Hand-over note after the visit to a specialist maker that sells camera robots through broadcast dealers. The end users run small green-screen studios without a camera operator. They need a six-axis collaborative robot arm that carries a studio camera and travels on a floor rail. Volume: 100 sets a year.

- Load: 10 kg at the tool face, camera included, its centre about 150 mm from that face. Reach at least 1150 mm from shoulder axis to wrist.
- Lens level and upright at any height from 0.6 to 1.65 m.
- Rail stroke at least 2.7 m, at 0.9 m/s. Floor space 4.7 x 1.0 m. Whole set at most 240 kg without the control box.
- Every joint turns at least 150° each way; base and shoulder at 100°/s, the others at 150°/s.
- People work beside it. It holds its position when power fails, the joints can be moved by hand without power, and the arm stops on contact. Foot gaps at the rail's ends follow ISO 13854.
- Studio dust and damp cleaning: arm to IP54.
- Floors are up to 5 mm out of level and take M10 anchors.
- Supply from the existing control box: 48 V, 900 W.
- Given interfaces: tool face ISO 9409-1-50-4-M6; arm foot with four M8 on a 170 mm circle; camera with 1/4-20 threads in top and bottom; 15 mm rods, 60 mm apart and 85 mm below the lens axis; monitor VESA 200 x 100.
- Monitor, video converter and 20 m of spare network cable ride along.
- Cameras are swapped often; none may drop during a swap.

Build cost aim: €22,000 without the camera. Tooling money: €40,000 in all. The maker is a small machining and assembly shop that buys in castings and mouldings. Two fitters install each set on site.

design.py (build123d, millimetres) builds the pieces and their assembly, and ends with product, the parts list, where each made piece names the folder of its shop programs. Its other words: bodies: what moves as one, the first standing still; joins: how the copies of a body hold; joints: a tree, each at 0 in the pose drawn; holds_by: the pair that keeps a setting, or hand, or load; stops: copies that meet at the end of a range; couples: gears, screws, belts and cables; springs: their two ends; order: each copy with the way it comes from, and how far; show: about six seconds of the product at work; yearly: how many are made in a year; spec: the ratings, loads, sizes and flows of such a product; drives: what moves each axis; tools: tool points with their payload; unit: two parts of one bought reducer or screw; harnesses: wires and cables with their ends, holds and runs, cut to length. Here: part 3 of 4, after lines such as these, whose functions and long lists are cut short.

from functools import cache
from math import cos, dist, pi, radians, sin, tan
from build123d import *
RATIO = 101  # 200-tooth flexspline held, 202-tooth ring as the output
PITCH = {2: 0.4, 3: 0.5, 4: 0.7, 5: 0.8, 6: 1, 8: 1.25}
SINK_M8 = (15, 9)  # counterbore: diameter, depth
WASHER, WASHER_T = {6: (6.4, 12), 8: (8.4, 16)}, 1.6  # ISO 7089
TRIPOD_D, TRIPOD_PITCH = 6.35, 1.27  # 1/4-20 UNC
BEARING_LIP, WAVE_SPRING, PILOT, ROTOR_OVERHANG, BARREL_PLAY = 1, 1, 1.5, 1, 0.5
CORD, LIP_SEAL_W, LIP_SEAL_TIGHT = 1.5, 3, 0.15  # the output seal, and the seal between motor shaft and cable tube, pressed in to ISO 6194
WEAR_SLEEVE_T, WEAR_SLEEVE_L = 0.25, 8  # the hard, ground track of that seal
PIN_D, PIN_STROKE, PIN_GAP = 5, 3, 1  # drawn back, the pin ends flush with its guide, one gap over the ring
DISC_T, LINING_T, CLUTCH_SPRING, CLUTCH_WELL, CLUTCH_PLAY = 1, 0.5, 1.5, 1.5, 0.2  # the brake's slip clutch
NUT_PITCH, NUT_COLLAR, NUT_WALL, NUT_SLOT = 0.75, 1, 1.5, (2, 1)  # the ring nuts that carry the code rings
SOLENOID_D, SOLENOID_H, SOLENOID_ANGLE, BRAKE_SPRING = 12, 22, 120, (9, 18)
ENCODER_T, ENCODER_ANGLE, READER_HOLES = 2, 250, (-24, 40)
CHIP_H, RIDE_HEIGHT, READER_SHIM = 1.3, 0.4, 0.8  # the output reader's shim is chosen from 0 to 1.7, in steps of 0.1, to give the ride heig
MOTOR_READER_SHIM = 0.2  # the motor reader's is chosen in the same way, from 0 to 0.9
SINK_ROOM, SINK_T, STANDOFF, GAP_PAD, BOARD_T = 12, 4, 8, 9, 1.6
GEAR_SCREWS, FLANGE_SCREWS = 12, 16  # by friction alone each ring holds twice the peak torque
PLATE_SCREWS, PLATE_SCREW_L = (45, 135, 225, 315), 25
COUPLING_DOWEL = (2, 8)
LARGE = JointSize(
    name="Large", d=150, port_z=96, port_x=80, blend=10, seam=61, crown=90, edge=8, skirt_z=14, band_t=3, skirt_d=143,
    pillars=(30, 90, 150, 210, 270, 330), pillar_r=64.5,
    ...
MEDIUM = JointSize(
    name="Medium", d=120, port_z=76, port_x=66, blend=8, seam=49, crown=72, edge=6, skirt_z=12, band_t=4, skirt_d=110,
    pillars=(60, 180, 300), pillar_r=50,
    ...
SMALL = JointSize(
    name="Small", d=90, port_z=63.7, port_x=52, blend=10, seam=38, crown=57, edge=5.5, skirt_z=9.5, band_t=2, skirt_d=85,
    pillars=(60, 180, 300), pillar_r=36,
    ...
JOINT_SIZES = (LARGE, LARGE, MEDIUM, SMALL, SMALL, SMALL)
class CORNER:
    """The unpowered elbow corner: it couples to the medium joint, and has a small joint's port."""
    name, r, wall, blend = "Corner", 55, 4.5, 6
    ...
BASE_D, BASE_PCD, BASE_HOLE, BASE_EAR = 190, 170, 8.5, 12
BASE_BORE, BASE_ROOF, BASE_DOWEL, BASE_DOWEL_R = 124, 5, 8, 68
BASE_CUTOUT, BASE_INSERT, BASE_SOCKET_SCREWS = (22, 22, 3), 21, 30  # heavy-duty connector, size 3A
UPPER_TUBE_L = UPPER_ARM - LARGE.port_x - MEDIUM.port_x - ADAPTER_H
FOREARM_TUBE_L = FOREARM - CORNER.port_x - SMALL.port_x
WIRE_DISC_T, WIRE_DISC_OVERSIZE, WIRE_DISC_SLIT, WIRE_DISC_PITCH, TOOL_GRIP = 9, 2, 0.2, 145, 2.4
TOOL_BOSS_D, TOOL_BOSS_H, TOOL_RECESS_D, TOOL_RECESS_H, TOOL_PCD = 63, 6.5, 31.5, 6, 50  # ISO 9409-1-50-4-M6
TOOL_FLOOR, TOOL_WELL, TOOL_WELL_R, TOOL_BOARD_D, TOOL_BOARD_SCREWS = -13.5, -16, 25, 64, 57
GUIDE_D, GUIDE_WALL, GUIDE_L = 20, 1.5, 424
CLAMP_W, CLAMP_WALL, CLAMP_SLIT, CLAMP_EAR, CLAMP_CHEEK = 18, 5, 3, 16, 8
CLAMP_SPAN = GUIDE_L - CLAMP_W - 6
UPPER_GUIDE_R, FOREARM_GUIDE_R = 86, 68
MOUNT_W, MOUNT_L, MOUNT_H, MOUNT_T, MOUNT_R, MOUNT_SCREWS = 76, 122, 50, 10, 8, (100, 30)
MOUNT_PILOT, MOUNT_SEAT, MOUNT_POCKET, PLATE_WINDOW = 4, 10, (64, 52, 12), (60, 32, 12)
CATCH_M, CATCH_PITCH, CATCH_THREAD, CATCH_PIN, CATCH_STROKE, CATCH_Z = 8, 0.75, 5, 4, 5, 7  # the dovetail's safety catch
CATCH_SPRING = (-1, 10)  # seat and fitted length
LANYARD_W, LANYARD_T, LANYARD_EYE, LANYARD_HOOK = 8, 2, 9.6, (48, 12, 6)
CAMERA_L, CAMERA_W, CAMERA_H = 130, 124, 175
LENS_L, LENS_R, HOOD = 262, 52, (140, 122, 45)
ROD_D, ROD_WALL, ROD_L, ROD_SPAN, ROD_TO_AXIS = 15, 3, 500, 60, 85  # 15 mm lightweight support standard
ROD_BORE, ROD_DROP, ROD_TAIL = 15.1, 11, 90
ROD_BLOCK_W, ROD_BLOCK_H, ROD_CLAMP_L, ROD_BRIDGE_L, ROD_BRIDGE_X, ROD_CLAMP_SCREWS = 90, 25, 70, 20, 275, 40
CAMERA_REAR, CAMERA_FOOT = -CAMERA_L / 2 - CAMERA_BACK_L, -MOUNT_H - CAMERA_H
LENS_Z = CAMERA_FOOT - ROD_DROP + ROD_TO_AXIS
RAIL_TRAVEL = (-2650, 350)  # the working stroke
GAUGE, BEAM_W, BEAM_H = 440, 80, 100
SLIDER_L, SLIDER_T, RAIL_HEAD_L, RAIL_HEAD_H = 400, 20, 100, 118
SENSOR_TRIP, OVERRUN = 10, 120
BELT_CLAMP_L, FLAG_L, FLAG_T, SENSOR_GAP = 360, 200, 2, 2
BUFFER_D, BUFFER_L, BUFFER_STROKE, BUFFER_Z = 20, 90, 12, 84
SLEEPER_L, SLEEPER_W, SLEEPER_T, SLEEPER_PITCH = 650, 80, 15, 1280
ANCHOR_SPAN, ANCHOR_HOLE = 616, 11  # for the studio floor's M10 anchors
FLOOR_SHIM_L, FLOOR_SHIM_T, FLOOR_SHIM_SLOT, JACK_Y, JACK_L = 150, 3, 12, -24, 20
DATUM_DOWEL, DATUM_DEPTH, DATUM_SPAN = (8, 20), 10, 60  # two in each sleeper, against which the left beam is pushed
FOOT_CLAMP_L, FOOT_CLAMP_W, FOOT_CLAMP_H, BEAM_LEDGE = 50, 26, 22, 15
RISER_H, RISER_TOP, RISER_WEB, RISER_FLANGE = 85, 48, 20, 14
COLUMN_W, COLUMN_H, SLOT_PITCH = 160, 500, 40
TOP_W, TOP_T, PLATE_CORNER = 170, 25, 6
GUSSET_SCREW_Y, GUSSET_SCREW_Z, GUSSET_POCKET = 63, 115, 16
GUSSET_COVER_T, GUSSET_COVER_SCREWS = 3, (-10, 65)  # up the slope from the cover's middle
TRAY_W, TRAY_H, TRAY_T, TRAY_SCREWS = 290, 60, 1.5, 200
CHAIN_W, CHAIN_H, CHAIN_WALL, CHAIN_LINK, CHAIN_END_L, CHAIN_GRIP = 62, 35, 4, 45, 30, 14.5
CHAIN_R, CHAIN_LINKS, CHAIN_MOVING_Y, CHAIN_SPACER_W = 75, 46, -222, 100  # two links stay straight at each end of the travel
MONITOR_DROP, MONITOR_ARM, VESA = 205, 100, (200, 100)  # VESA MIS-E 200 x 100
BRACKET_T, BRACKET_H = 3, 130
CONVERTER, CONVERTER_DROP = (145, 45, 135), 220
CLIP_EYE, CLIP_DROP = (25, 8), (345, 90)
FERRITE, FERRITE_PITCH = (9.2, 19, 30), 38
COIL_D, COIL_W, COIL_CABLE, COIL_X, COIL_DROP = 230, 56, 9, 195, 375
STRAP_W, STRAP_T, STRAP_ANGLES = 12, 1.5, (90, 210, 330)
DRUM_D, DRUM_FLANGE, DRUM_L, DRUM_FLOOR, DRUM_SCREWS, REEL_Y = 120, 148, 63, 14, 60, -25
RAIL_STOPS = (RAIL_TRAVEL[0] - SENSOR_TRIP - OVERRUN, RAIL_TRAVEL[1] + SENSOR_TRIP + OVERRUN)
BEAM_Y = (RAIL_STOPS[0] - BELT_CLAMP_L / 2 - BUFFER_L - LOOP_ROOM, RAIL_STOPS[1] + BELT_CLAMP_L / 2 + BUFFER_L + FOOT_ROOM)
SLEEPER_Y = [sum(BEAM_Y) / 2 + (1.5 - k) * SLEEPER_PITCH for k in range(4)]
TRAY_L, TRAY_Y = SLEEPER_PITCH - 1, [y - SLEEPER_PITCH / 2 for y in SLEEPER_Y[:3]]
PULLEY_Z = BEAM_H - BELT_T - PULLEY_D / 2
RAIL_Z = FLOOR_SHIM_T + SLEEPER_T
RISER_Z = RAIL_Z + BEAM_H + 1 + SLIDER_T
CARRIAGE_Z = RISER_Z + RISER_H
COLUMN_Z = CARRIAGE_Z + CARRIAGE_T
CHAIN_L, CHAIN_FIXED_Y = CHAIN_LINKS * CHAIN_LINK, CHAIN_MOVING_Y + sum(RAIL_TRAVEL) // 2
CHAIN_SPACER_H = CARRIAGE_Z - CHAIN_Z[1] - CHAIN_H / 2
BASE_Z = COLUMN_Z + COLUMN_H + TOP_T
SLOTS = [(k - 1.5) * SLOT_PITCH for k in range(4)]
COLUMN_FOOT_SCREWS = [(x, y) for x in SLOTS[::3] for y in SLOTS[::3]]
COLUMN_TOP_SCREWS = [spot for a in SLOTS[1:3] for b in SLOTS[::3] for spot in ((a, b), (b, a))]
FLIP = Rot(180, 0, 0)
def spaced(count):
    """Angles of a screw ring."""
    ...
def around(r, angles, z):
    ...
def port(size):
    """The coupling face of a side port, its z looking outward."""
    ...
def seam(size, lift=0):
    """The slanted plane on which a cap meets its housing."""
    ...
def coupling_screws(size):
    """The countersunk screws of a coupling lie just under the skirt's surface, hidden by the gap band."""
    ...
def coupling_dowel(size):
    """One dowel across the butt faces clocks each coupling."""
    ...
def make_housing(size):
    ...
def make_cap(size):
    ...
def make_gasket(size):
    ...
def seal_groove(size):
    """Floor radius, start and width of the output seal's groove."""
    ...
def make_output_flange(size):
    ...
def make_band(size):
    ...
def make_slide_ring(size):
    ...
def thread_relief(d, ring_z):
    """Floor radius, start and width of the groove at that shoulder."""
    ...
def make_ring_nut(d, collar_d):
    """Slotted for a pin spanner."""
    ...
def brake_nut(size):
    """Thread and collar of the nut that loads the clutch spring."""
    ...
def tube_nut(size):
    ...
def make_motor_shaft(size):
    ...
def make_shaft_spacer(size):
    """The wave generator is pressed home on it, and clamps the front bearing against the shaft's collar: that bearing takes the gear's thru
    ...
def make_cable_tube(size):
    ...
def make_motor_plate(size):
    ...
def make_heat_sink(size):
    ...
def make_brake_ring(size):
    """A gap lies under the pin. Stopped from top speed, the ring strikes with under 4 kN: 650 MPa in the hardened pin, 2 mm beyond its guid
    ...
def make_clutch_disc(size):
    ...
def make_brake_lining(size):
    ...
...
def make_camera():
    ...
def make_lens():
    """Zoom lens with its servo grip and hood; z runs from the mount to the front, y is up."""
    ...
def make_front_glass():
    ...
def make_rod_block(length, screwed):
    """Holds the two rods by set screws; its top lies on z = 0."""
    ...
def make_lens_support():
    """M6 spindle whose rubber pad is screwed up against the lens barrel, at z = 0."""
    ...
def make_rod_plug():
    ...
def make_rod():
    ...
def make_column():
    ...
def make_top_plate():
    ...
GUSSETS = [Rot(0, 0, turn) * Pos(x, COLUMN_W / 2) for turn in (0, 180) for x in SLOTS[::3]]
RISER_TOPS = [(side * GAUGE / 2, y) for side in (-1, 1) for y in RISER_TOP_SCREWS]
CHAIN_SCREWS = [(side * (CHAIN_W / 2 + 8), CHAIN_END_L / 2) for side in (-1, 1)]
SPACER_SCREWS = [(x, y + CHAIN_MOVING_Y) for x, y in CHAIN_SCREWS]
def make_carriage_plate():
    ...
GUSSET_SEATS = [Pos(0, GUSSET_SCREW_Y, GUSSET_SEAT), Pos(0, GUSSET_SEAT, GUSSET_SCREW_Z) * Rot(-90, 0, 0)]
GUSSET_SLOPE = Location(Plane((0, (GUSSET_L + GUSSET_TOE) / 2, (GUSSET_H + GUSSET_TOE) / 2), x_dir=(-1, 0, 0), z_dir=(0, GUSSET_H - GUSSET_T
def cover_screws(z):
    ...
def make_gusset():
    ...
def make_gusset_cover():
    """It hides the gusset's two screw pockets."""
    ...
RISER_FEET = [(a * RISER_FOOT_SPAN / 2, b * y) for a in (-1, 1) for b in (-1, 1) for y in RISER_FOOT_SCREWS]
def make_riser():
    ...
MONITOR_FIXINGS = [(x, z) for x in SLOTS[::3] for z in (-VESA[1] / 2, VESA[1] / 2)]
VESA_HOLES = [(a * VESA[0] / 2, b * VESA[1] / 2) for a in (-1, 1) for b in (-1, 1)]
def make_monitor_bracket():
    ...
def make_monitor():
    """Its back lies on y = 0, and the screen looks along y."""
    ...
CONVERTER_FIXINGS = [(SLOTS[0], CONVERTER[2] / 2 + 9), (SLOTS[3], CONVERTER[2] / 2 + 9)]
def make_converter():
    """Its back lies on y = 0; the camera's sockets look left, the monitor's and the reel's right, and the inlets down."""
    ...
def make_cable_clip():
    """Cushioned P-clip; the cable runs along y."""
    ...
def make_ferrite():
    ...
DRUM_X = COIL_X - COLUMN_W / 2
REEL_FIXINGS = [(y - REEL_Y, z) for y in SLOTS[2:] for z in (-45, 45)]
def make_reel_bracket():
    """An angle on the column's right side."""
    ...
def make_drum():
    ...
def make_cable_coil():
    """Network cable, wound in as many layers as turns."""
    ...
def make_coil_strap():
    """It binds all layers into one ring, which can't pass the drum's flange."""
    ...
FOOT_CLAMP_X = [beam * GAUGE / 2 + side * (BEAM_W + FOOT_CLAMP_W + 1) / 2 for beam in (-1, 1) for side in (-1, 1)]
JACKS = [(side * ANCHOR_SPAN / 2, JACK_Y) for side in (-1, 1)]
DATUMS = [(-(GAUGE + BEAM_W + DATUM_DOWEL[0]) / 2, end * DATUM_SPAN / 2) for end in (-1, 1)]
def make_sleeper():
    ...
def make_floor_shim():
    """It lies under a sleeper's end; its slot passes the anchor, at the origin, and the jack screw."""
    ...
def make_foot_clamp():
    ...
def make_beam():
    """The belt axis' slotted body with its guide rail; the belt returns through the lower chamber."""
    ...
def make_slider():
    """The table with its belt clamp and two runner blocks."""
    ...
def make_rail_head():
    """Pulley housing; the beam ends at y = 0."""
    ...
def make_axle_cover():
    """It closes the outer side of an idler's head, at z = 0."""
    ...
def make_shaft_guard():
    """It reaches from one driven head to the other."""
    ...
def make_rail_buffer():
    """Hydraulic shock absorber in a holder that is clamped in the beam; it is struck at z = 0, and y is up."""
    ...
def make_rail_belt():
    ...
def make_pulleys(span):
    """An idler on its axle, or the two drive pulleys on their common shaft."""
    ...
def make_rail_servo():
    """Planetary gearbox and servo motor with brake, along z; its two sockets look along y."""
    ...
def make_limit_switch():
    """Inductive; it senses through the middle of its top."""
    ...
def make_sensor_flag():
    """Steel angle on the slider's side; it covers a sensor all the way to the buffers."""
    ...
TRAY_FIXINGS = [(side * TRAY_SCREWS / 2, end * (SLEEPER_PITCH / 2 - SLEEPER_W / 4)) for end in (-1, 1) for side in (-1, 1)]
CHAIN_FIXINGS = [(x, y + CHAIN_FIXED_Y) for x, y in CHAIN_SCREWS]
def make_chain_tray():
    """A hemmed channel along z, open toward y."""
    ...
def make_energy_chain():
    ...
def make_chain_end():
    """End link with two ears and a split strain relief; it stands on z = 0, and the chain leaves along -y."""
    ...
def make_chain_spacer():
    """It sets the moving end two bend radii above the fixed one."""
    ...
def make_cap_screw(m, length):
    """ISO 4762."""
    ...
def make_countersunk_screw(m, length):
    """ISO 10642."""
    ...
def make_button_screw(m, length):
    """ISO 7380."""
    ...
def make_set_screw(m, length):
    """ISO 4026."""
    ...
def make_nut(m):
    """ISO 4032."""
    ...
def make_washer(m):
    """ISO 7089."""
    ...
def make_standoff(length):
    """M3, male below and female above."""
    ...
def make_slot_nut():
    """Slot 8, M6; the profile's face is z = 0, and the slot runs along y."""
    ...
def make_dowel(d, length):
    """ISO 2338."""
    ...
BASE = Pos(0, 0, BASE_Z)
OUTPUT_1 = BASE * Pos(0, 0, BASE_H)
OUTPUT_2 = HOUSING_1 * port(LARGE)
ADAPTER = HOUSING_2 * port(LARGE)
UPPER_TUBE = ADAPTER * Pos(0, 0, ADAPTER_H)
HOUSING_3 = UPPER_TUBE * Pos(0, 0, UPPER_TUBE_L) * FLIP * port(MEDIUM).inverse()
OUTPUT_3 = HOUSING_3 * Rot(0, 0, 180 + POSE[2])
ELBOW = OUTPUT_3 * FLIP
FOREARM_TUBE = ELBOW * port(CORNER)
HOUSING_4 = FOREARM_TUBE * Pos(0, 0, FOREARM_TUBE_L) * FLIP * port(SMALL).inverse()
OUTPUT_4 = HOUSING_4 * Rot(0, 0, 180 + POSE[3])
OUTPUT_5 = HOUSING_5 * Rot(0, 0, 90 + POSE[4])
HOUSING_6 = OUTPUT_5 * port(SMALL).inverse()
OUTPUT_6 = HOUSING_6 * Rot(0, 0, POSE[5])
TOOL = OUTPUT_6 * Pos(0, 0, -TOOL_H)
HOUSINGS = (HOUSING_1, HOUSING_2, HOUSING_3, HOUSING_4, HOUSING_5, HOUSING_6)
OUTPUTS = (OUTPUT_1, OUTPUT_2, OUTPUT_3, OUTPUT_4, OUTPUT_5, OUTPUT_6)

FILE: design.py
# The spigots that carry a dowel, with their coupling's size and face; the two tube roots are clocked in the bonding jig instead
DOWELLED = {"Base-1": (LARGE, OUTPUT_1), "Large housing-1": (LARGE, OUTPUT_2), "Large housing-2": (LARGE, ADAPTER),
            "Medium housing-1": (MEDIUM, HOUSING_3 * port(MEDIUM)), "Elbow corner-1": (MEDIUM, OUTPUT_3),
            "Small housing-1": (SMALL, HOUSING_4 * port(SMALL)), "Small housing-2": (SMALL, OUTPUT_4), "Small housing-3": (SMALL, OUTPUT_5),
            "Tool flange-1": (SMALL, OUTPUT_6)}

UPPER_GUIDE = UPPER_TUBE * Pos(0, 0, UPPER_TUBE_L / 2) * Rot(0, 0, 90)
FOREARM_GUIDE = FOREARM_TUBE * Pos(0, 0, FOREARM_TUBE_L / 2) * Rot(0, 0, -90)
UPPER_CLAMPS, FOREARM_CLAMPS = ([guide * Pos(0, 0, end * CLAMP_SPAN / 2) for end in (-1, 1)] for guide in (UPPER_GUIDE, FOREARM_GUIDE))
GUIDES = [UPPER_GUIDE * Pos(UPPER_GUIDE_R, 0), FOREARM_GUIDE * Pos(FOREARM_GUIDE_R, 0)]
GROMMETS = [guide * end * Pos(0, 0, GUIDE_L / 2) for guide in GUIDES for end in (FLIP, Pos())]
PINCH_SCREWS = [clamp * pinch_screw(size) for size, clamps in ((MEDIUM, UPPER_CLAMPS), (SMALL, FOREARM_CLAMPS)) for clamp in clamps]
WIRE_DISCS = [[guide * Pos(0, 0, k * WIRE_DISC_PITCH) for k in (-1, 0, 1)] for guide in (UPPER_GUIDE, FOREARM_GUIDE)]
LENS = TOOL * Pos(CAMERA_L / 2 + 12, 0, LENS_Z) * Location(Plane.YZ)
ROD_BLOCKS = [TOOL * Pos(x, 0, CAMERA_FOOT) for x in (0, ROD_BRIDGE_X)]
RODS = [ROD_BLOCKS[0] * Pos(-ROD_TAIL, side * ROD_SPAN / 2, -ROD_DROP) * Rot(0, 90, 0) for side in (-1, 1)]

SLEEPERS = [Pos(0, y, FLOOR_SHIM_T) for y in SLEEPER_Y]
FLOOR_SHIMS = [Pos(-ANCHOR_SPAN / 2, 0) * Rot(0, 180, 0), Pos(ANCHOR_SPAN / 2, 0, -FLOOR_SHIM_T)]
BEAMS = [Pos(side * GAUGE / 2, 0, RAIL_Z) for side in (-1, 1)]
RAIL_ENDS = (Pos(0, BEAM_Y[0]) * Rot(0, 0, 180), Pos(0, BEAM_Y[1]))
RAIL_SHAFT = Pos(0, BEAM_Y[0] - RAIL_HEAD_L / 2, RAIL_Z + PULLEY_Z)
RAIL_SERVO = RAIL_SHAFT * Pos((GAUGE + BEAM_W) / 2, 0) * Location(Plane.YZ)
IDLERS = [beam * Pos(0, BEAM_Y[1] + RAIL_HEAD_L / 2, PULLEY_Z) for beam in BEAMS]
AXLE_COVERS = [idler * Pos(side * BEAM_W / 2, 0) * Rot(0, 90 * side, 0) for idler, side in zip(IDLERS, (-1, 1))]
BUFFERS = [Pos(0, y + end * BELT_CLAMP_L / 2, BUFFER_Z) * Rot(0, 0, 90 + 90 * end) * Rot(90, 0, 0) for y, end in zip(RAIL_STOPS, (-1, 1))]
SENSOR_FLAG = BEAMS[0] * Pos(-BEAM_W / 2, 0, BEAM_H + 1) * Rot(0, 0, 180)
LIMIT_SWITCHES = [Pos(0, y + end * (FLAG_L / 2 + SENSOR_TRIP), -SENSOR_GAP) * SENSOR_FLAG for y, end in zip(RAIL_TRAVEL, (-1, 1))]
FOOT_CLAMPS = [Pos(x, y, RAIL_Z) * Rot(0, 0, 180 * (1 - k % 2)) for y in SLEEPER_Y for k, x in enumerate(FOOT_CLAMP_X)]
TRAYS = [Pos(0, y, RAIL_Z) for y in TRAY_Y]
CHAIN_ENDS = [Pos(0, CHAIN_FIXED_Y, RAIL_Z + TRAY_T), Pos(0, CHAIN_MOVING_Y, CARRIAGE_Z - CHAIN_SPACER_H) * Rot(0, 180, 0)]
COLUMN = Pos(0, 0, COLUMN_Z)
GUSSET_COVERS = [COLUMN * gusset * GUSSET_SLOPE for gusset in GUSSETS]
MONITOR_BRACKET = Pos(0, COLUMN_W / 2, BASE_Z - MONITOR_DROP)
CONVERTER_PLACE = Pos(0, -COLUMN_W / 2, BASE_Z - CONVERTER_DROP)
REEL_BRACKET = Pos(COLUMN_W / 2, REEL_Y, BASE_Z - COIL_DROP)
DRUM = REEL_BRACKET * Pos(DRUM_X, 0) * Rot(90, 0, 0)
# Places on the column's faces that hold a slot nut, their z looking outward
GUSSET_NUTS = [COLUMN * gusset * Pos(0, 0, GUSSET_SCREW_Z) * Rot(-90, 0, 0) for gusset in GUSSETS]
CABLE_CLIPS = [Location(Plane((-COLUMN_W / 2, SLOTS[0], BASE_Z - CLIP_DROP[0]), x_dir=(0, -1, 0), z_dir=(-1, 0, 0))),
               Pos(SLOTS[3], -COLUMN_W / 2, BASE_Z - CLIP_DROP[1]) * Rot(90, 0, 0)]
CLIP_EYES = [clip * Pos(CLIP_EYE[0], 0, CLIP_EYE[1]) * Rot(90, 0, 0) for clip in CABLE_CLIPS]
FERRITES = [CLIP_EYES[1] * Pos(0, 0, k * FERRITE_PITCH) * Rot(0, 0, 45) for k in (1, 2)]
BRACKET_NUTS = ([MONITOR_BRACKET * Pos(x, 0, z) * Rot(-90, 0, 0) for x, z in MONITOR_FIXINGS]
                + [REEL_BRACKET * Pos(0, y, z) * Location(Plane.YZ) for y, z in REEL_FIXINGS]
                + [CONVERTER_PLACE * Pos(x, 0, z) * Rot(90, 0, 0) for x, z in CONVERTER_FIXINGS] + CABLE_CLIPS)


def placed(piece, places, within=(Pos(),)):
    """A copy of the piece at each spot within each place."""
    return [place * spot * piece for place in places for spot in within]


def housings(size):
    return [place for place, its in zip(HOUSINGS, JOINT_SIZES) if its is size]


def outputs(size):
    return [place for place, its in zip(OUTPUTS, JOINT_SIZES) if its is size]


def couplings(size):
    """The joints' output flanges, then the ends of the tubes."""
    return outputs(size) + {LARGE: [ADAPTER], MEDIUM: [UPPER_TUBE, HOUSING_3 * port(MEDIUM)], SMALL: [FOREARM_TUBE, HOUSING_4 * port(SMALL)]}[size]


def in_joints(spots):
    """The places that spots(size) gives, in all six housings."""
    return [place * spot for place, size in zip(HOUSINGS, JOINT_SIZES) for spot in spots(size)]


def level(*heights):
    return [Pos(0, 0, z) for z in heights]


def gear_screws(size, z):
    return [place * FLIP for place in around(size.case_pcd / 2, spaced(GEAR_SCREWS), z)]


def flange_screws(size, z):
    return [place * FLIP for place in around(size.ring_pcd / 2, spaced(FLANGE_SCREWS), z)]


def readers(size):
    """The motor encoder's reader and the output encoder's."""
    return [Rot(0, 0, ENCODER_ANGLE) * Pos(0, 0, size.sink_z - MOTOR_READER_SHIM) * FLIP, Rot(0, 0, ENCODER_ANGLE) * Pos(0, 0, size.deck_z + READER_SHIM)]


def reader_shim(size):
    return [Rot(0, 0, ENCODER_ANGLE) * Pos(0, 0, size.deck_z)]


def motor_reader_shim(size):
    return [Rot(0, 0, ENCODER_ANGLE) * Pos(0, 0, size.sink_z) * FLIP]


def reader_screw_heads(size):
    return [reader * spot for reader in readers(size) for spot in around(size.reader_r, READER_HOLES, BOARD_T)]


def solenoid(size):
    return around(size.pin_r, [SOLENOID_ANGLE], size.deck_z)


def pillars(size, z):
    """Hexagons with a flat toward the wall."""
    return [Rot(0, 0, angle) * Pos(size.pillar_r, 0, z) * Rot(0, 0, 30) for angle in size.pillars]


def wire_grommets(size):
    """One in the cable tube's mouth and one in the board: the wires twist between the two."""
    return [FLIP, Pos(0, 0, size.parts_z)]


def cap_screws(size):
    return pillars(size, size.boss_z + size.cap_wall)


if __name__ == "__main__":
    assembly = Compound(children=[
        *placed(make_sleeper(), SLEEPERS),  # Sleeper
        *placed(make_set_screw(8, JACK_L), SLEEPERS, [Pos(x, y, JACK_L - FLOOR_SHIM_T) for x, y in JACKS]),  # Jack screw
        *placed(make_floor_shim(), SLEEPERS, FLOOR_SHIMS),  # Floor shim
        *placed(make_dowel(*DATUM_DOWEL), SLEEPERS, [Pos(x, y, SLEEPER_T - DATUM_DEPTH) for x, y in DATUMS]),  # Datum dowel
        *placed(make_beam(), BEAMS, [Pos(0, sum(BEAM_Y) / 2)]),  # Rail beam
        *placed(make_rail_head(), BEAMS, RAIL_ENDS),  # Rail head
        *placed(make_rail_belt(), BEAMS, [Pos(0, sum(BEAM_Y) / 2, PULLEY_Z)]),  # Rail belt
        *placed(make_slider(), BEAMS),  # Rail slider
        *placed(make_pulleys(0), IDLERS),  # Rail idler
        RAIL_SHAFT * make_pulleys(GAUGE),  # Rail drive shaft-1
        RAIL_SHAFT * Rot(0, 90, 0) * make_shaft_guard(),  # Shaft guard-1
        *placed(make_axle_cover(), AXLE_COVERS),  # Axle cover
        RAIL_SERVO * make_rail_servo(),  # Rail servo-1
        *placed(make_limit_switch(), LIMIT_SWITCHES),  # Limit sensor
        SENSOR_FLAG * make_sensor_flag(),  # Sensor flag-1
        *placed(make_rail_buffer(), BEAMS, BUFFERS),  # Rail buffer
        *placed(make_foot_clamp(), FOOT_CLAMPS),  # Foot clamp
        *placed(make_cap_screw(8, 35), FOOT_CLAMPS, level(FOOT_CLAMP_H)),  # Foot clamp screw
        *placed(make_chain_tray(), TRAYS, [Rot(90, 0, 0)]),  # Chain tray
        *placed(make_button_screw(6, 12), TRAYS, [Pos(x, y, TRAY_T) for x, y in TRAY_FIXINGS]),  # Tray screw
        Pos() * make_energy_chain(),  # Energy chain-1
        *placed(make_chain_end(), CHAIN_ENDS),  # Chain end
        CHAIN_ENDS[1] * make_chain_spacer(),  # Chain spacer-1
        *placed(make_cap_screw(6, 16), CHAIN_ENDS[:1], [Pos(x, y, CHAIN_WALL) for x, y in CHAIN_SCREWS]),  # Chain screw
        *placed(make_washer(6), [Pos(x, y, COLUMN_Z) for x, y in SPACER_SCREWS]),  # Spacer washer
        *placed(make_cap_screw(6, 55), [Pos(x, y, COLUMN_Z + WASHER_T) for x, y in SPACER_SCREWS]),  # Spacer screw
        *placed(make_nut(6), CHAIN_ENDS[1:], [Pos(x, y, CHAIN_WALL) * Rot(0, 0, 30) for x, y in CHAIN_SCREWS]),  # Spacer nut
        *placed(make_nut(6), [Pos(x, y, RAIL_Z) * FLIP for x, y in CHAIN_FIXINGS]),  # Chain nut
        *placed(make_riser(), BEAMS, level(RISER_Z - RAIL_Z)),  # Riser
        *placed(make_cap_screw(6, 25), BEAMS, [Pos(x, y, RISER_Z - RAIL_Z + RISER_FLANGE) for x, y in RISER_FEET]),  # Riser screw
        Pos(0, 0, CARRIAGE_Z) * make_carriage_plate(),  # Carriage plate-1
        *placed(make_cap_screw(8, 25), [Pos(x, y, COLUMN_Z - SINK_M8[1]) for x, y in RISER_TOPS]),  # Carriage screw
        COLUMN * make_column(),  # Column-1
        *placed(make_cap_screw(8, 35), [Pos(x, y, CARRIAGE_Z) * FLIP for x, y in COLUMN_FOOT_SCREWS]),  # Column screw
        *placed(make_gusset(), [COLUMN], GUSSETS),  # Gusset
        *placed(make_cap_screw(6, 30), [COLUMN * gusset for gusset in GUSSETS], GUSSET_SEATS),  # Gusset screw
        *placed(make_gusset_cover(), GUSSET_COVERS),  # Gusset cover
        *placed(make_countersunk_screw(3, 10), GUSSET_COVERS, cover_screws(GUSSET_COVER_T)),  # Cover screw
        *placed(make_slot_nut(), GUSSET_NUTS + BRACKET_NUTS),  # Slot nut
        *placed(make_cap_screw(6, 14), BRACKET_NUTS, level(BRACKET_T)),  # Bracket screw
        BASE * Pos(0, 0, -TOP_T) * make_top_plate(),  # Top plate-1
        *placed(make_cap_screw(8, 30), [Pos(x, y, BASE_Z - SINK_M8[1]) for x, y in COLUMN_TOP_SCREWS]),  # Top plate screw
        MONITOR_BRACKET * make_monitor_bracket(),  # Monitor bracket-1
        MONITOR_BRACKET * Pos(0, MONITOR_ARM) * make_monitor(),  # Monitor-1
        *placed(make_cap_screw(4, 10), [MONITOR_BRACKET * Pos(x, MONITOR_ARM - BRACKET_T, z) * Rot(90, 0, 0) for x, z in VESA_HOLES]),  # Monitor screw
        CONVERTER_PLACE * make_converter(),  # Converter-1
        *placed(make_cable_clip(), CABLE_CLIPS),  # Cable clip
        *placed(make_ferrite(), FERRITES),  # Ferrite
        REEL_BRACKET * make_reel_bracket(),  # Reel bracket-1
        DRUM * make_drum(),  # Drum-1
        *placed(make_cap_screw(6, 16), [DRUM * place * FLIP for place in around(DRUM_SCREWS / 2, (0, 180), -BRACKET_T)]),  # Drum screw
        DRUM * make_cable_coil(),  # Cable coil-1
        *placed(make_coil_strap(), [DRUM], [Rot(0, 0, angle) for angle in STRAP_ANGLES]),  # Coil strap
        BASE * make_base(),  # Base-1
        *placed(make_dowel(BASE_DOWEL, 20), [BASE], around(BASE_DOWEL_R, (0, 180), -12)),  # Base dowel
        *placed(make_washer(8), [BASE], around(BASE_PCD / 2, spaced(4), BASE_EAR)),  # Base washer
        *placed(make_cap_screw(8, 30), [BASE], around(BASE_PCD / 2, spaced(4), BASE_EAR + WASHER_T)),  # Base bolt
        BASE * BASE_SOCKET * make_base_socket(),  # Base socket-1
        *placed(make_cap_screw(3, 10), [BASE * BASE_SOCKET], around(BASE_SOCKET_SCREWS / 2, (0, 180), 3)),  # Base socket screw
        BASE * BASE_SOCKET * make_base_plug(),  # Base plug-1
        *placed(make_housing(LARGE), housings(LARGE)),  # Large housing
        *placed(make_output_flange(LARGE), outputs(LARGE)),  # Large output flange
        *placed(make_cable_tube(LARGE), outputs(LARGE)),  # Large cable tube
        *placed(make_wear_sleeve(LARGE), outputs(LARGE), level(LARGE.gear_z)),  # Large wear sleeve

        *placed(make_o_ring(seal_groove(LARGE)), outputs(LARGE), level(seal_groove(LARGE)[1] + 1)),  # Large output seal
        *placed(make_slide_ring(LARGE), outputs(LARGE), level(LARGE.skirt_z)),  # Large slide ring
        *placed(make_gear_case(LARGE), housings(LARGE)),  # Large flexspline
        *placed(make_gear_output(LARGE), outputs(LARGE)),  # Large circular spline
        *placed(make_wave_generator(LARGE), housings(LARGE)),  # Large wave generator
        *placed(make_cap_screw(LARGE.m, LARGE.gear_screw_l), housings(LARGE), gear_screws(LARGE, LARGE.case_z)),  # Large gear screw
        *placed(make_cap_screw(LARGE.m, LARGE.web_screw_l), outputs(LARGE), flange_screws(LARGE, LARGE.web_z)),  # Large flange screw
        *placed(make_stator(LARGE), housings(LARGE)),  # Large stator
        *placed(make_windings(LARGE), housings(LARGE)),  # Large windings
        *placed(make_rotor(LARGE), housings(LARGE)),  # Large rotor
        *placed(make_motor_shaft(LARGE), housings(LARGE)),  # Large motor shaft
        *placed(make_shaft_spacer(LARGE), housings(LARGE)),  # Large shaft spacer
        *placed(make_lip_seal(LARGE), housings(LARGE), level(LARGE.nose_z)),  # Large shaft seal
        *placed(make_bearing_ring(LARGE.bearing, outer=False), housings(LARGE), level(*LARGE.bearing_z)),  # Large shaft bearing inner
        *placed(make_bearing_ring(LARGE.bearing, outer=True), housings(LARGE), level(*LARGE.bearing_z)),  # Large shaft bearing outer
        *placed(make_wave_spring(LARGE), housings(LARGE)),  # Large wave washer
        *placed(make_motor_plate(LARGE), housings(LARGE)),  # Large motor plate
        *placed(make_clutch_disc(LARGE), housings(LARGE), level(*LARGE.disc_z)),  # Large clutch disc
        *placed(make_brake_lining(LARGE), housings(LARGE), level(*LARGE.lining_z)),  # Large brake lining
        *placed(make_brake_ring(LARGE), housings(LARGE), level(LARGE.star_z)),  # Large brake ring
        *placed(make_clutch_spring(LARGE), housings(LARGE)),  # Large clutch spring
        *placed(make_ring_nut(*brake_nut(LARGE)), housings(LARGE), level(LARGE.motor_ring_z)),  # Large brake nut
        *placed(make_code_ring(LARGE, LARGE.brake_thread), housings(LARGE), level(LARGE.motor_ring_z)),  # Large motor encoder ring
        *placed(make_ring_nut(*tube_nut(LARGE)), outputs(LARGE), level(LARGE.output_ring_z)),  # Large tube nut
        *placed(make_code_ring(LARGE, LARGE.pipe_thread), outputs(LARGE), level(LARGE.output_ring_z)),  # Large output encoder ring
        *placed(make_encoder_reader(LARGE), housings(LARGE), readers(LARGE)),  # Large encoder reader
        *placed(make_reader_shim(LARGE), housings(LARGE), reader_shim(LARGE)),  # Large reader shim
        *placed(make_reader_shim(LARGE, MOTOR_READER_SHIM), housings(LARGE), motor_reader_shim(LARGE)),  # Large motor reader shim
        *placed(make_heat_sink(LARGE), housings(LARGE)),  # Large heat sink
        *placed(make_bearing_ring(LARGE.pipe_bearing, outer=False), housings(LARGE), level(LARGE.sink_z + BEARING_LIP)),  # Large tube bearing inner
        *placed(make_bearing_ring(LARGE.pipe_bearing, outer=True), housings(LARGE), level(LARGE.sink_z + BEARING_LIP)),  # Large tube bearing outer
        *placed(make_gap_pad(LARGE), housings(LARGE)),  # Large gap pad
        *placed(make_drive_board(LARGE), housings(LARGE), level(LARGE.board_z)),  # Large drive board
        *placed(make_wire_grommet(LARGE, LARGE.grip), housings(LARGE), wire_grommets(LARGE)),  # Large wire grommet
        *placed(make_standoff(LARGE.pillar), housings(LARGE), pillars(LARGE, LARGE.parts_z)),  # Large pillar
        *placed(make_gasket(LARGE), housings(LARGE), [Location(seam(LARGE))]),  # Large gasket
        *placed(make_cap(LARGE), housings(LARGE)),  # Large cap
        *placed(make_housing(MEDIUM), housings(MEDIUM)),  # Medium housing
        *placed(make_output_flange(MEDIUM), outputs(MEDIUM)),  # Medium output flange
        *placed(make_cable_tube(MEDIUM), outputs(MEDIUM)),  # Medium cable tube
        *placed(make_wear_sleeve(MEDIUM), outputs(MEDIUM), level(MEDIUM.gear_z)),  # Medium wear sleeve
        *placed(make_o_ring(seal_groove(MEDIUM)), outputs(MEDIUM), level(seal_groove(MEDIUM)[1] + 1)),  # Medium output seal
        *placed(make_slide_ring(MEDIUM), outputs(MEDIUM), level(MEDIUM.skirt_z)),  # Medium slide ring
        *placed(make_gear_case(MEDIUM), housings(MEDIUM)),  # Medium flexspline
        *placed(make_gear_output(MEDIUM), outputs(MEDIUM)),  # Medium circular spline
        *placed(make_wave_generator(MEDIUM), housings(MEDIUM)),  # Medium wave generator
        *placed(make_cap_screw(MEDIUM.m, MEDIUM.gear_screw_l), housings(MEDIUM), gear_screws(MEDIUM, MEDIUM.case_z)),  # Medium gear screw
        *placed(make_cap_screw(MEDIUM.m, MEDIUM.web_screw_l), outputs(MEDIUM), flange_screws(MEDIUM, MEDIUM.web_z)),  # Medium flange screw
        *placed(make_stator(MEDIUM), housings(MEDIUM)),  # Medium stator
        *placed(make_windings(MEDIUM), housings(MEDIUM)),  # Medium windings
        *placed(make_rotor(MEDIUM), housings(MEDIUM)),  # Medium rotor
        *placed(make_motor_shaft(MEDIUM), housings(MEDIUM)),  # Medium motor shaft
        *placed(make_shaft_spacer(MEDIUM), housings(MEDIUM)),  # Medium shaft spacer
        *placed(make_lip_seal(MEDIUM), housings(MEDIUM), level(MEDIUM.nose_z)),  # Medium shaft seal
        *placed(make_bearing_ring(MEDIUM.bearing, outer=False), housings(MEDIUM), level(*MEDIUM.bearing_z)),  # Medium shaft bearing inner
        *placed(make_bearing_ring(MEDIUM.bearing, outer=True), housings(MEDIUM), level(*MEDIUM.bearing_z)),  # Medium shaft bearing outer
        *placed(make_wave_spring(MEDIUM), housings(MEDIUM)),  # Medium wave washer
        *placed(make_motor_plate(MEDIUM), housings(MEDIUM)),  # Medium motor plate
        *placed(make_clutch_disc(MEDIUM), housings(MEDIUM), level(*MEDIUM.disc_z)),  # Medium clutch disc
        *placed(make_brake_lining(MEDIUM), housings(MEDIUM), level(*MEDIUM.lining_z)),  # Medium brake lining
        *placed(make_brake_ring(MEDIUM), housings(MEDIUM), level(MEDIUM.star_z)),  # Medium brake ring
        *placed(make_clutch_spring(MEDIUM), housings(MEDIUM)),  # Medium clutch spring
        *placed(make_ring_nut(*brake_nut(MEDIUM)), housings(MEDIUM), level(MEDIUM.motor_ring_z)),  # Medium brake nut
        *placed(make_code_ring(MEDIUM, MEDIUM.brake_thread), housings(MEDIUM), level(MEDIUM.motor_ring_z)),  # Medium motor encoder ring
        *placed(make_ring_nut(*tube_nut(MEDIUM)), outputs(MEDIUM), level(MEDIUM.output_ring_z)),  # Medium tube nut
        *placed(make_code_ring(MEDIUM, MEDIUM.pipe_thread), outputs(MEDIUM), level(MEDIUM.output_ring_z)),  # Medium output encoder ring
        *placed(make_encoder_reader(MEDIUM), housings(MEDIUM), readers(MEDIUM)),  # Medium encoder reader
        *placed(make_reader_shim(MEDIUM), housings(MEDIUM), reader_shim(MEDIUM)),  # Medium reader shim
        *placed(make_reader_shim(MEDIUM, MOTOR_READER_SHIM), housings(MEDIUM), motor_reader_shim(MEDIUM)),  # Medium motor reader shim
        *placed(make_heat_sink(MEDIUM), housings(MEDIUM)),  # Medium heat sink
        *placed(make_bearing_ring(MEDIUM.pipe_bearing, outer=False), housings(MEDIUM), level(MEDIUM.sink_z + BEARING_LIP)),  # Medium tube bearing inner
        *placed(make_bearing_ring(MEDIUM.pipe_bearing, outer=True), housings(MEDIUM), level(MEDIUM.sink_z + BEARING_LIP)),  # Medium tube bearing outer
        *placed(make_gap_pad(MEDIUM), housings(MEDIUM)),  # Medium gap pad
        *placed(make_drive_board(MEDIUM), housings(MEDIUM), level(MEDIUM.board_z)),  # Medium drive board
        *placed(make_wire_grommet(MEDIUM, MEDIUM.grip), housings(MEDIUM), wire_grommets(MEDIUM)),  # Medium wire grommet
        *placed(make_standoff(MEDIUM.pillar), housings(MEDIUM), pillars(MEDIUM, MEDIUM.parts_z)),  # Medium pillar
        *placed(make_gasket(MEDIUM), housings(MEDIUM), [Location(seam(MEDIUM))]),  # Medium gasket
        *placed(make_cap(MEDIUM), housings(MEDIUM)),  # Medium cap
        *placed(make_housing(SMALL), housings(SMALL)),  # Small housing
        *placed(make_output_flange(SMALL), outputs(SMALL)),  # Small output flange
        *placed(make_cable_tube(SMALL), outputs(SMALL)),  # Small cable tube
        *placed(make_wear_sleeve(SMALL), outputs(SMALL), level(SMALL.gear_z)),  # Small wear sleeve
        *placed(make_o_ring(seal_groove(SMALL)), outputs(SMALL), level(seal_groove(SMALL)[1] + 1)),  # Small output seal
        *placed(make_slide_ring(SMALL), outputs(SMALL), level(SMALL.skirt_z)),  # Small slide ring
        *placed(make_gear_case(SMALL), housings(SMALL)),  # Small flexspline
        *placed(make_gear_output(SMALL), outputs(SMALL)),  # Small circular spline
        *placed(make_wave_generator(SMALL), housings(SMALL)),  # Small wave generator
        *placed(make_cap_screw(SMALL.m, SMALL.gear_screw_l), housings(SMALL), gear_screws(SMALL, SMALL.case_z)),  # Small gear screw
        *placed(make_cap_screw(SMALL.m, SMALL.web_screw_l), outputs(SMALL), flange_screws(SMALL, SMALL.web_z)),  # Small flange screw
        *placed(make_stator(SMALL), housings(SMALL)),  # Small stator
        *placed(make_windings(SMALL), housings(SMALL)),  # Small windings
        *placed(make_rotor(SMALL), housings(SMALL)),  # Small rotor
        *placed(make_motor_shaft(SMALL), housings(SMALL)),  # Small motor shaft
        *placed(make_shaft_spacer(SMALL), housings(SMALL)),  # Small shaft spacer
        *placed(make_lip_seal(SMALL), housings(SMALL), level(SMALL.nose_z)),  # Small shaft seal
        *placed(make_bearing_ring(SMALL.bearing, outer=False), housings(SMALL), level(*SMALL.bearing_z)),  # Small shaft bearing inner
        *placed(make_bearing_ring(SMALL.bearing, outer=True), housings(SMALL), level(*SMALL.bearing_z)),  # Small shaft bearing outer
        *placed(make_wave_spring(SMALL), housings(SMALL)),  # Small wave washer
        *placed(make_motor_plate(SMALL), housings(SMALL)),  # Small motor plate
        *placed(make_clutch_disc(SMALL), housings(SMALL), level(*SMALL.disc_z)),  # Small clutch disc
        *placed(make_brake_lining(SMALL), housings(SMALL), level(*SMALL.lining_z)),  # Small brake lining
        *placed(make_brake_ring(SMALL), housings(SMALL), level(SMALL.star_z)),  # Small brake ring
        *placed(make_clutch_spring(SMALL), housings(SMALL)),  # Small clutch spring
        *placed(make_ring_nut(*brake_nut(SMALL)), housings(SMALL), level(SMALL.motor_ring_z)),  # Small brake nut
        *placed(make_code_ring(SMALL, SMALL.brake_thread), housings(SMALL), level(SMALL.motor_ring_z)),  # Small motor encoder ring
        *placed(make_ring_nut(*tube_nut(SMALL)), outputs(SMALL), level(SMALL.output_ring_z)),  # Small tube nut
        *placed(make_code_ring(SMALL, SMALL.pipe_thread), outputs(SMALL), level(SMALL.output_ring_z)),  # Small output encoder ring
        *placed(make_encoder_reader(SMALL), housings(SMALL), readers(SMALL)),  # Small encoder reader
        *placed(make_reader_shim(SMALL), housings(SMALL), reader_shim(SMALL)),  # Small reader shim
        *placed(make_reader_shim(SMALL, MOTOR_READER_SHIM), housings(SMALL), motor_reader_shim(SMALL)),  # Small motor reader shim
        *placed(make_heat_sink(SMALL), housings(SMALL)),  # Small heat sink
        *placed(make_bearing_ring(SMALL.pipe_bearing, outer=False), housings(SMALL), level(SMALL.sink_z + BEARING_LIP)),  # Small tube bearing inner
        *placed(make_bearing_ring(SMALL.pipe_bearing, outer=True), housings(SMALL), level(SMALL.sink_z + BEARING_LIP)),  # Small tube bearing outer
        *placed(make_gap_pad(SMALL), housings(SMALL)),  # Small gap pad
        *placed(make_drive_board(SMALL), housings(SMALL), level(SMALL.board_z)),  # Small drive board
        *placed(make_wire_grommet(SMALL, SMALL.grip), housings(SMALL)[:2], wire_grommets(SMALL)),  # Small wire grommet
        *placed(make_wire_grommet(SMALL, TOOL_GRIP), [HOUSING_6], wire_grommets(SMALL)),  # Tool wire grommet
        *placed(make_standoff(SMALL.pillar), housings(SMALL), pillars(SMALL, SMALL.parts_z)),  # Small pillar
        *placed(make_gasket(SMALL), housings(SMALL), [Location(seam(SMALL))]),  # Small gasket
        *placed(make_cap(SMALL), housings(SMALL)),  # Small cap
        *placed(make_cap_screw(3, PLATE_SCREW_L), in_joints(lambda size: around(size.pillar_r, PLATE_SCREWS, size.deck_z))),  # Plate screw
        *placed(make_cap_screw(2, 5), in_joints(reader_screw_heads)),  # Reader screw
        *placed(make_solenoid(), in_joints(solenoid)),  # Brake solenoid
        *placed(make_brake_pin(), in_joints(solenoid)),  # Brake pin
        *placed(make_brake_spring(), in_joints(solenoid), level(BRAKE_SPRING[0])),  # Brake spring
        *placed(make_standoff(STANDOFF), in_joints(lambda size: pillars(size, size.deck_z))),  # Board standoff
        *placed(make_button_screw(3, 8), in_joints(cap_screws) + [ELBOW * place for place in cap_screws(CORNER)]),  # Cap screw
        ADAPTER * make_tube_adapter(),  # Tube adapter-1
        UPPER_TUBE * make_arm_tube(MEDIUM, UPPER_TUBE_L),  # Upper tube-1
        *placed(make_wire_disc(MEDIUM, LARGE.grip), WIRE_DISCS[0]),  # Upper wire disc
        ELBOW * make_elbow_corner(),  # Elbow corner-1
        *placed(make_standoff(CORNER.pillar), [ELBOW], pillars(CORNER, CORNER.seat_z)),  # Corner pillar
        ELBOW * Location(seam(CORNER)) * make_gasket(CORNER),  # Corner gasket-1
        ELBOW * make_cap(CORNER),  # Corner cap-1
        FOREARM_TUBE * make_arm_tube(SMALL, FOREARM_TUBE_L),  # Forearm tube-1
        *placed(make_wire_disc(SMALL, MEDIUM.grip), WIRE_DISCS[1]),  # Forearm wire disc
        *placed(make_dowel(*COUPLING_DOWEL), [face * coupling_dowel(size) for size, face in DOWELLED.values()], level(-COUPLING_DOWEL[1] / 2)),  # Coupling dowel
        *placed(make_countersunk_screw(LARGE.m, LARGE.screw_l), couplings(LARGE), coupling_screws(LARGE)),  # Large coupling screw
        *placed(make_countersunk_screw(MEDIUM.m, MEDIUM.screw_l), couplings(MEDIUM), coupling_screws(MEDIUM)),  # Medium coupling screw
        *placed(make_countersunk_screw(SMALL.m, SMALL.screw_l), couplings(SMALL), coupling_screws(SMALL)),  # Small coupling screw
        *placed(make_band(LARGE), couplings(LARGE)),  # Large band
        *placed(make_band(MEDIUM), couplings(MEDIUM)),  # Medium band
        *placed(make_band(SMALL), couplings(SMALL)),  # Small band
        OUTPUT_6 * make_tool_flange(),  # Tool flange-1
        OUTPUT_6 * TOOL_SOCKET * make_tool_socket(),  # Tool socket-1
        OUTPUT_6 * Pos(0, 0, TOOL_FLOOR) * make_tool_board(),  # Tool board-1
        *placed(make_cap_screw(3, 6), [OUTPUT_6], around(TOOL_BOARD_SCREWS / 2, (0, 180), TOOL_FLOOR + BOARD_T)),  # Tool board screw
        *placed(make_guide_clamp(MEDIUM, UPPER_GUIDE_R), UPPER_CLAMPS),  # Upper guide clamp
        *placed(make_guide_clamp(SMALL, FOREARM_GUIDE_R), FOREARM_CLAMPS),  # Forearm guide clamp
        *placed(make_guide_tube(), GUIDES),  # Guide tube
        *placed(make_guide_grommet(), GROMMETS),  # Guide grommet
        *placed(make_cap_screw(5, 25), PINCH_SCREWS),  # Pinch screw
        *placed(make_nut(5), PINCH_SCREWS, [Pos(0, 0, -CLAMP_SLIT - 2 * CLAMP_CHEEK) * FLIP]),  # Pinch nut
        TOOL * make_camera_mount(),  # Camera mount-1
        TOOL * make_camera_plate(),  # Camera plate-1
        *placed(make_cap_screw(4, 20), [TOOL], LOCK_SCREW_SEATS),  # Lock screw
        TOOL * Pos(0, -(MOUNT_W + LANYARD_T) / 2) * Rot(90, 0, 0) * make_lanyard(),  # Camera lanyard-1
        *placed(make_cap_screw(4, 8), [TOOL], [seat * Pos(0, 0, LANYARD_T) for seat in LANYARD_SEATS]),  # Lanyard screw
        TOOL * CATCH_SEAT * make_catch_body(),  # Catch body-1
        TOOL * CATCH_SEAT * make_catch_pin(),  # Catch pin-1
        TOOL * CATCH_SEAT * Pos(0, 0, CATCH_SPRING[0]) * make_catch_spring(),  # Catch spring-1
        TOOL * Pos(0, TOOL_PCD / 2, -6) * make_dowel(6, 12),  # Tool dowel-1
        *placed(make_cap_screw(6, 16), [TOOL * place * FLIP for place in around(TOOL_PCD / 2, spaced(4), -MOUNT_SEAT)]),  # Mount screw
        TOOL * make_camera(),  # Camera-1
        LENS * make_lens(),  # Zoom lens-1
        LENS * Pos(0, 0, LENS_L - HOOD[2] + 6) * make_front_glass(),  # Front glass-1
        *placed(make_cap_screw(TRIPOD_D, 16), [TOOL], CAMERA_SCREWS),  # Camera screw
        *placed(make_cap_screw(TRIPOD_D, 16), [ROD_BLOCKS[0] * place * FLIP for place in around(ROD_CLAMP_SCREWS / 2, (0, 180), -MOUNT_T)]),  # Camera screw
        ROD_BLOCKS[0] * make_rod_block(ROD_CLAMP_L, screwed=True),  # Rod clamp-1
        ROD_BLOCKS[1] * make_rod_block(ROD_BRIDGE_L, screwed=False),  # Rod bridge-1
        TOOL * Pos(ROD_BRIDGE_X, 0, LENS_Z - LENS_R) * make_lens_support(),  # Lens support-1
        ROD_BLOCKS[1] * make_nut(6),  # Support nut-1
        *placed(make_rod(), RODS),  # Rod
        *placed(make_rod_plug(), RODS, [FLIP, Pos(0, 0, ROD_L)]),  # Rod plug
        *placed(make_set_screw(5, 6), ROD_BLOCKS, [place * FLIP for place in around(ROD_SPAN / 2, (-90, 90), -ROD_DROP - ROD_D / 2 - 6)]),  # Rod screw
    ])


# ---------------------------------------------------------------- pieces, bodies, joins and order
AXES = ("base", "shoulder", "elbow", "wrist 1", "wrist 2", "wrist 3")
LINKS = ("carriage", "shoulder link", "upper arm", "forearm", "wrist 1 link", "wrist 2 link", "camera head")
# Motor torque all day (N m); at the joint: rated torque (70 % through the gear), the controller's limit (N m), speed (degrees a second)
# The high-torque gears bear 433, 204 and 70 N m at each start, and 841, 369 and 143 at a stop; the brakes slip at 423, 194 and 75
RATINGS = {LARGE: (3.8, 265, 330, 120), MEDIUM: (1.95, 135, 150, 180), SMALL: (0.5, 35, 56, 180)}
# Grams of flexspline, circular spline, wave generator, stator, windings and rotor
GRAMS = {LARGE: (1420, 1090, 270, 430, 290, 280), MEDIUM: (720, 480, 140, 227, 190, 155), SMALL: (340, 195, 45, 68, 70, 54)}
ALUMINIUM, EXTRUDED = "aluminium 6061-T6", "aluminium 6063-T6"
GREY, CAP_GREY, ANODISED = "#777876 paint", "#3c4852 plastic", "black anodised"
RAIL = (f"twin toothed-belt linear actuator 80 x 100, stroke {RAIL_STOPS[1] - RAIL_STOPS[0]} with its overruns, with planetary gearbox 10 to 1, 750 W servo motor with brake, "
        f"guarded connecting shaft, two limit sensors with their flag, and four shock absorbers of 40 J, stroke {BUFFER_STROKE}")
CHAIN = f"energy chain 54 x 27 inside, radius {CHAIN_R}, {CHAIN_LINKS} links of {CHAIN_LINK}, with end links and strain relief"
SOLENOID = (f"tubular pull solenoid 48 V, 96 ohm, 24 W for 0.1 s to pull in and 1.5 W to hold, stroke {PIN_STROKE}, with hardened pin, override knob "
            "and return spring (wire 0.3, 14 coils, free length 14, 0.6 to 1.5 N)")
CATCH = f"mini index plunger M{CATCH_M}x{CATCH_PITCH}, pin {CATCH_PIN}, travel {CATCH_STROKE}, 4 to 12 N, no rest position"
CAMERA = "4K box camera 12 V 40 W with servo zoom lens"


def at(place, x=0, y=0, z=0):
    return [round(v, 3) for v in (place * Pos(x, y, z)).position]


def way(place, x=0, y=0, z=1):
    return [round(v, 6) for v in (place * Pos(x, y, z)).position - place.position]


def made(name, material, finish, **more):
    return {name: {"folder": name.lower().replace(" ", "_"), "material": material, "finish": finish, **more}}


def bought(name, what, material, finish, grams, **more):
    return {name: {"bought": what, "material": material, "finish": finish, "grams": grams, **more}}


def threads(places, d, length, pitch=None, male=False):
    """Threads that run down the z of each place."""
    return [{"male": male, "d": d, "pitch": pitch or PITCH[d], "from": at(place), "to": at(place, z=-length)} for place in places]


def standoff(name, length):
    return bought(name, f"nickel-plated hexagon spacer, {length} long, M3 stud 6 long and M3 hole", "brass", "nickel", round(0.2 * length, 1),
                  threads=threads(level(0), 3, 6, male=True) + threads(level(length), 3, 6.5))


def o_ring(groove, shore):
    """The stock size that the groove's floor stretches by 1 to 4 per cent."""
    return f"O-ring {int(2 * groove[0] * 0.99)} x {CORD}, NBR {shore}"


def nut_thread(d, ring_z=0):
    """A ring nut's thread, or, with the code ring's height, that of the shaft which takes it."""
    relief = thread_relief(d, ring_z)[2] if ring_z else 0
    return threads(level(ring_z + ENCODER_T), d, ENCODER_T + 2 * NUT_COLLAR - relief, NUT_PITCH, male=bool(ring_z))


def wire_grommet(name, size, grip):
    return bought(f"{name} wire grommet", f"split strain relief grommet for a {size.pipe_bore} mm hole, groove {BOARD_T}, bore {grip}", "silicone", "black rubber",
                  round(size.pipe_bore ** 2 / 170, 1))


def joint_pieces(size):
    n, m, grams = size.name, size.m, GRAMS[size]
    gear = f"strain wave reducer, hat type, high-torque series, size {size.gear}, {RATIO} to 1, with crossed roller output bearing"
    motor = f"frameless torque motor {size.stator_d} x {size.stack}, bore {size.hub_d}, {RATINGS[size][0]} N m, wound for 48 V"
    pieces = {
        **made(f"{n} housing", "aluminium A356", GREY),
        **made(f"{n} output flange", ALUMINIUM, "aluminium"),
        **made(f"{n} cable tube", ALUMINIUM, "aluminium", threads=nut_thread(size.pipe_thread, size.output_ring_z)),
        **made(f"{n} tube nut", ALUMINIUM, "aluminium", threads=nut_thread(size.pipe_thread)),
        **made(f"{n} motor shaft", "alloy steel 42CrMo4", "blackened steel", threads=nut_thread(size.brake_thread, size.motor_ring_z)),
        **made(f"{n} shaft spacer", "steel C45", "blackened steel"),
        **made(f"{n} reader shim", "stainless steel 304", "steel"),
        **made(f"{n} brake nut", ALUMINIUM, "aluminium", threads=nut_thread(size.brake_thread)),
        **made(f"{n} clutch disc", "stainless spring steel 301", "steel"),
        **made(f"{n} brake lining", "phenolic laminate", "#6b4226 plastic"),
        **made(f"{n} motor plate", ALUMINIUM, "aluminium"),
        **made(f"{n} heat sink", ALUMINIUM, "aluminium"),
        **made(f"{n} brake ring", "wear steel 450 HB", "blackened steel"),
        **made(f"{n} slide ring", "PTFE", "black plastic"),
        **made(f"{n} band", "rubber NBR", "black rubber"),
        **made(f"{n} gasket", "foam", "grey rubber"),
        **made(f"{n} cap", "PP", CAP_GREY),
        **made(f"{n} drive board", "FR4", "green"),
        **bought(f"{n} flexspline", gear, "alloy steel", "grey steel", grams[0]),
        **bought(f"{n} circular spline", gear, "bearing steel", "bright steel", grams[1],
                 threads=threads(flange_screws(size, size.gear_z), m, size.web_screw_l - size.web + 2)),
        **bought(f"{n} wave generator", gear, "alloy steel", "bright steel", grams[2]),
        **bought(f"{n} stator", motor, "laminated silicon steel", "steel", grams[3]),
        **bought(f"{n} windings", motor, "copper, potted", "copper", grams[4]),
        **bought(f"{n} rotor", motor, "steel ring with neodymium magnets", "nickel", grams[5]),
        **bought(f"{n} wave washer", f"wave spring washer for a {size.bearing[1]} mm bearing, free height 2, {size.preload} N at {WAVE_SPRING}", "spring steel", "steel",
                 1, flexible=True),
        **bought(f"{n} output seal", o_ring(seal_groove(size), 70), "rubber NBR", "black rubber", 1),
        **bought(f"{n} shaft seal", f"PTFE rotary lip seal {size.pipe_bearing[0]} x {size.lip_seal_d} x {LIP_SEAL_W}, spring energised", "PTFE", "black plastic", 1, flexible=True),
        **bought(f"{n} wear sleeve", f"thin-wall seal wear sleeve {size.pipe_bearing[0]} x {WEAR_SLEEVE_L}, hard coated, plunge ground to Ra 0.3", "stainless steel", "ground steel",
                 round(size.pipe_bearing[0] / 20, 1)),
        **bought(f"{n} clutch spring", f"nested wave spring, bore {size.spring_bore}, free height 3.5, {size.clutch} N at {CLUTCH_SPRING}", "spring steel", "steel",
                 size.clutch // 80, flexible=True),
        **bought(f"{n} motor encoder ring", f"magnetic code ring {size.encoder_d}, bore {size.brake_thread + 2 * NUT_WALL:g}", "steel", "black steel", size.encoder_d // 5),
        **bought(f"{n} output encoder ring", f"magnetic code ring {size.encoder_d}, bore {size.pipe_thread + 2 * NUT_WALL:g}, absolute", "steel", "black steel", size.encoder_d // 3),
        **bought(f"{n} encoder reader", f"magnetic encoder read head for ring {size.encoder_d}, 19 bit, 5 V supply, SPI at 3.3 V", "glass-epoxy board", "green", 3),
        **bought(f"{n} gap pad", f"self-adhesive thermal gap pad 3 W/mK, {GAP_PAD} thick, sector of {size.plate_d}", "silicone", "pink rubber", size.d // 8),
        **wire_grommet(n, size, size.grip),
        **standoff(f"{n} pillar", size.pillar),
        f"{n} gear screw": {"bought": f"ISO4762 M{m}x{size.gear_screw_l}"},
        f"{n} flange screw": {"bought": f"ISO4762 M{m}x{size.web_screw_l}"},
        f"{n} coupling screw": {"bought": f"ISO10642 M{m}x{size.screw_l}"},
    }
    for use, (bore, outside, width) in (("shaft", size.bearing), ("tube", size.pipe_bearing)):
        for side in ("inner", "outer"):
            pieces |= bought(f"{n} {use} bearing {side}", f"sealed thin section ball bearing {bore} x {outside} x {width}", "bearing steel", "ground steel",
                             round((outside ** 2 - bore ** 2) * width / 470, 1))
    return pieces


def named(piece, first, count=1):
    return [f"{piece}-{first + k}" for k in range(count)]


def own(j, piece, count=1):
    """The copies in joint j of a piece that comes in three sizes."""
    size = JOINT_SIZES[j]
    return named(f"{size.name} {piece}", JOINT_SIZES[:j].count(size) * count + 1, count)


def one(j, piece):
    return own(j, piece)[0]


def common(j, piece, count=1):
    """The copies in joint j of a piece that all joints share."""
    return named(piece, j * count + 1, count)


def at_pillars(j, piece):
    """The same for the pieces of which each pillar has one; j = 6 is the elbow corner."""
    counts = [len(size.pillars) for size in (*JOINT_SIZES, CORNER)]
    return named(piece, sum(counts[:j]) + 1, counts[j])


def coupling(size, number):
    """Screws and band of the coupling of that number among couplings(size)."""
    return named(f"{size.name} coupling screw", (number - 1) * size.screws + 1, size.screws) + [f"{size.name} band-{number}"]


def grommets(j):
    """Joint j's wire grommets: the cable tube's, and the board's."""
    return named("Tool wire grommet", 1, 2) if j == 5 else own(j, "wire grommet", 2)


def dowel(copy):
    """The coupling dowel that is pressed into this copy."""
    return f"Coupling dowel-{list(DOWELLED).index(copy) + 1}"


def housing_side(j):
    singles = ("housing", "flexspline", "stator", "windings", "wave washer", "motor plate", "heat sink", "tube bearing outer", "reader shim", "gap pad",
               "motor reader shim", "drive board", "gasket", "cap")
    return ([one(j, piece) for piece in singles] + own(j, "gear screw", GEAR_SCREWS) + own(j, "shaft bearing outer", 2)
            + own(j, "encoder reader", 2) + own(j, "pillar", len(JOINT_SIZES[j].pillars)) + common(j, "Plate screw", 4) + common(j, "Reader screw", 4)
            + common(j, "Brake solenoid") + common(j, "Brake spring") + at_pillars(j, "Board standoff") + at_pillars(j, "Cap screw")
            + [grommets(j)[1], dowel(one(j, "housing"))])


def output_side(j):
    singles = ("output flange", "circular spline", "cable tube", "wear sleeve", "output seal", "slide ring", "tube nut", "output encoder ring", "tube bearing inner", "band")
    return [one(j, piece) for piece in singles] + own(j, "flange screw", FLANGE_SCREWS) + own(j, "coupling screw", JOINT_SIZES[j].screws) + grommets(j)[:1]


def rotor_side(j):
    singles = ("motor shaft", "rotor", "shaft spacer", "wave generator", "shaft seal", "clutch spring", "brake nut", "motor encoder ring")
    return [one(j, piece) for piece in singles] + own(j, "shaft bearing inner", 2) + own(j, "clutch disc", 2) + own(j, "brake lining", 2)


def housing_link(j):
    """J1 and J2 stand on their outputs; the other joints carry the next link on theirs."""
    return LINKS[j + 1] if j < 2 else LINKS[j]


def joint_joins(j):
    """The cable tube slides out of its bearing, and both code rings come off on their nuts: a joint comes apart with no bond broken."""
    pairs = [("stator", "housing", "glue"), ("rotor", "motor shaft", "glue"), ("wave generator", "motor shaft", "press"), ("shaft seal", "motor shaft", "press"),
             ("motor encoder ring", "brake nut", "glue"), ("cable tube", "output flange", "glue"), ("output encoder ring", "tube nut", "glue"),
             ("tube bearing outer", "heat sink", "glue"), ("gap pad", "heat sink", "glue"), ("wear sleeve", "cable tube", "press"), ("gasket", "housing", "glue")]
    return ([[one(j, a), one(j, b), how] for a, b, how in pairs] + [[inner, one(j, "motor shaft"), "press"] for inner in own(j, "shaft bearing inner", 2)]
            + [[grommet, one(j, seat), "snap"] for grommet, seat in zip(grommets(j), ("cable tube", "drive board"))]
            + [[own(j, "shaft bearing outer", 2)[0], one(j, "housing"), "glue"]])


def put(copies, place, travel, x=0, y=0, z=1):
    return {"put": [copies] if isinstance(copies, str) else copies, "from": way(place, x, y, z), "travel": travel}


def group(name, steps, place, travel, **direction):
    return [{"group": name, "steps": steps}, put(f"@{name}", place, travel, **direction)]


def dowel_step(copy):
    return put(dowel(copy), DOWELLED[copy][1], 30)
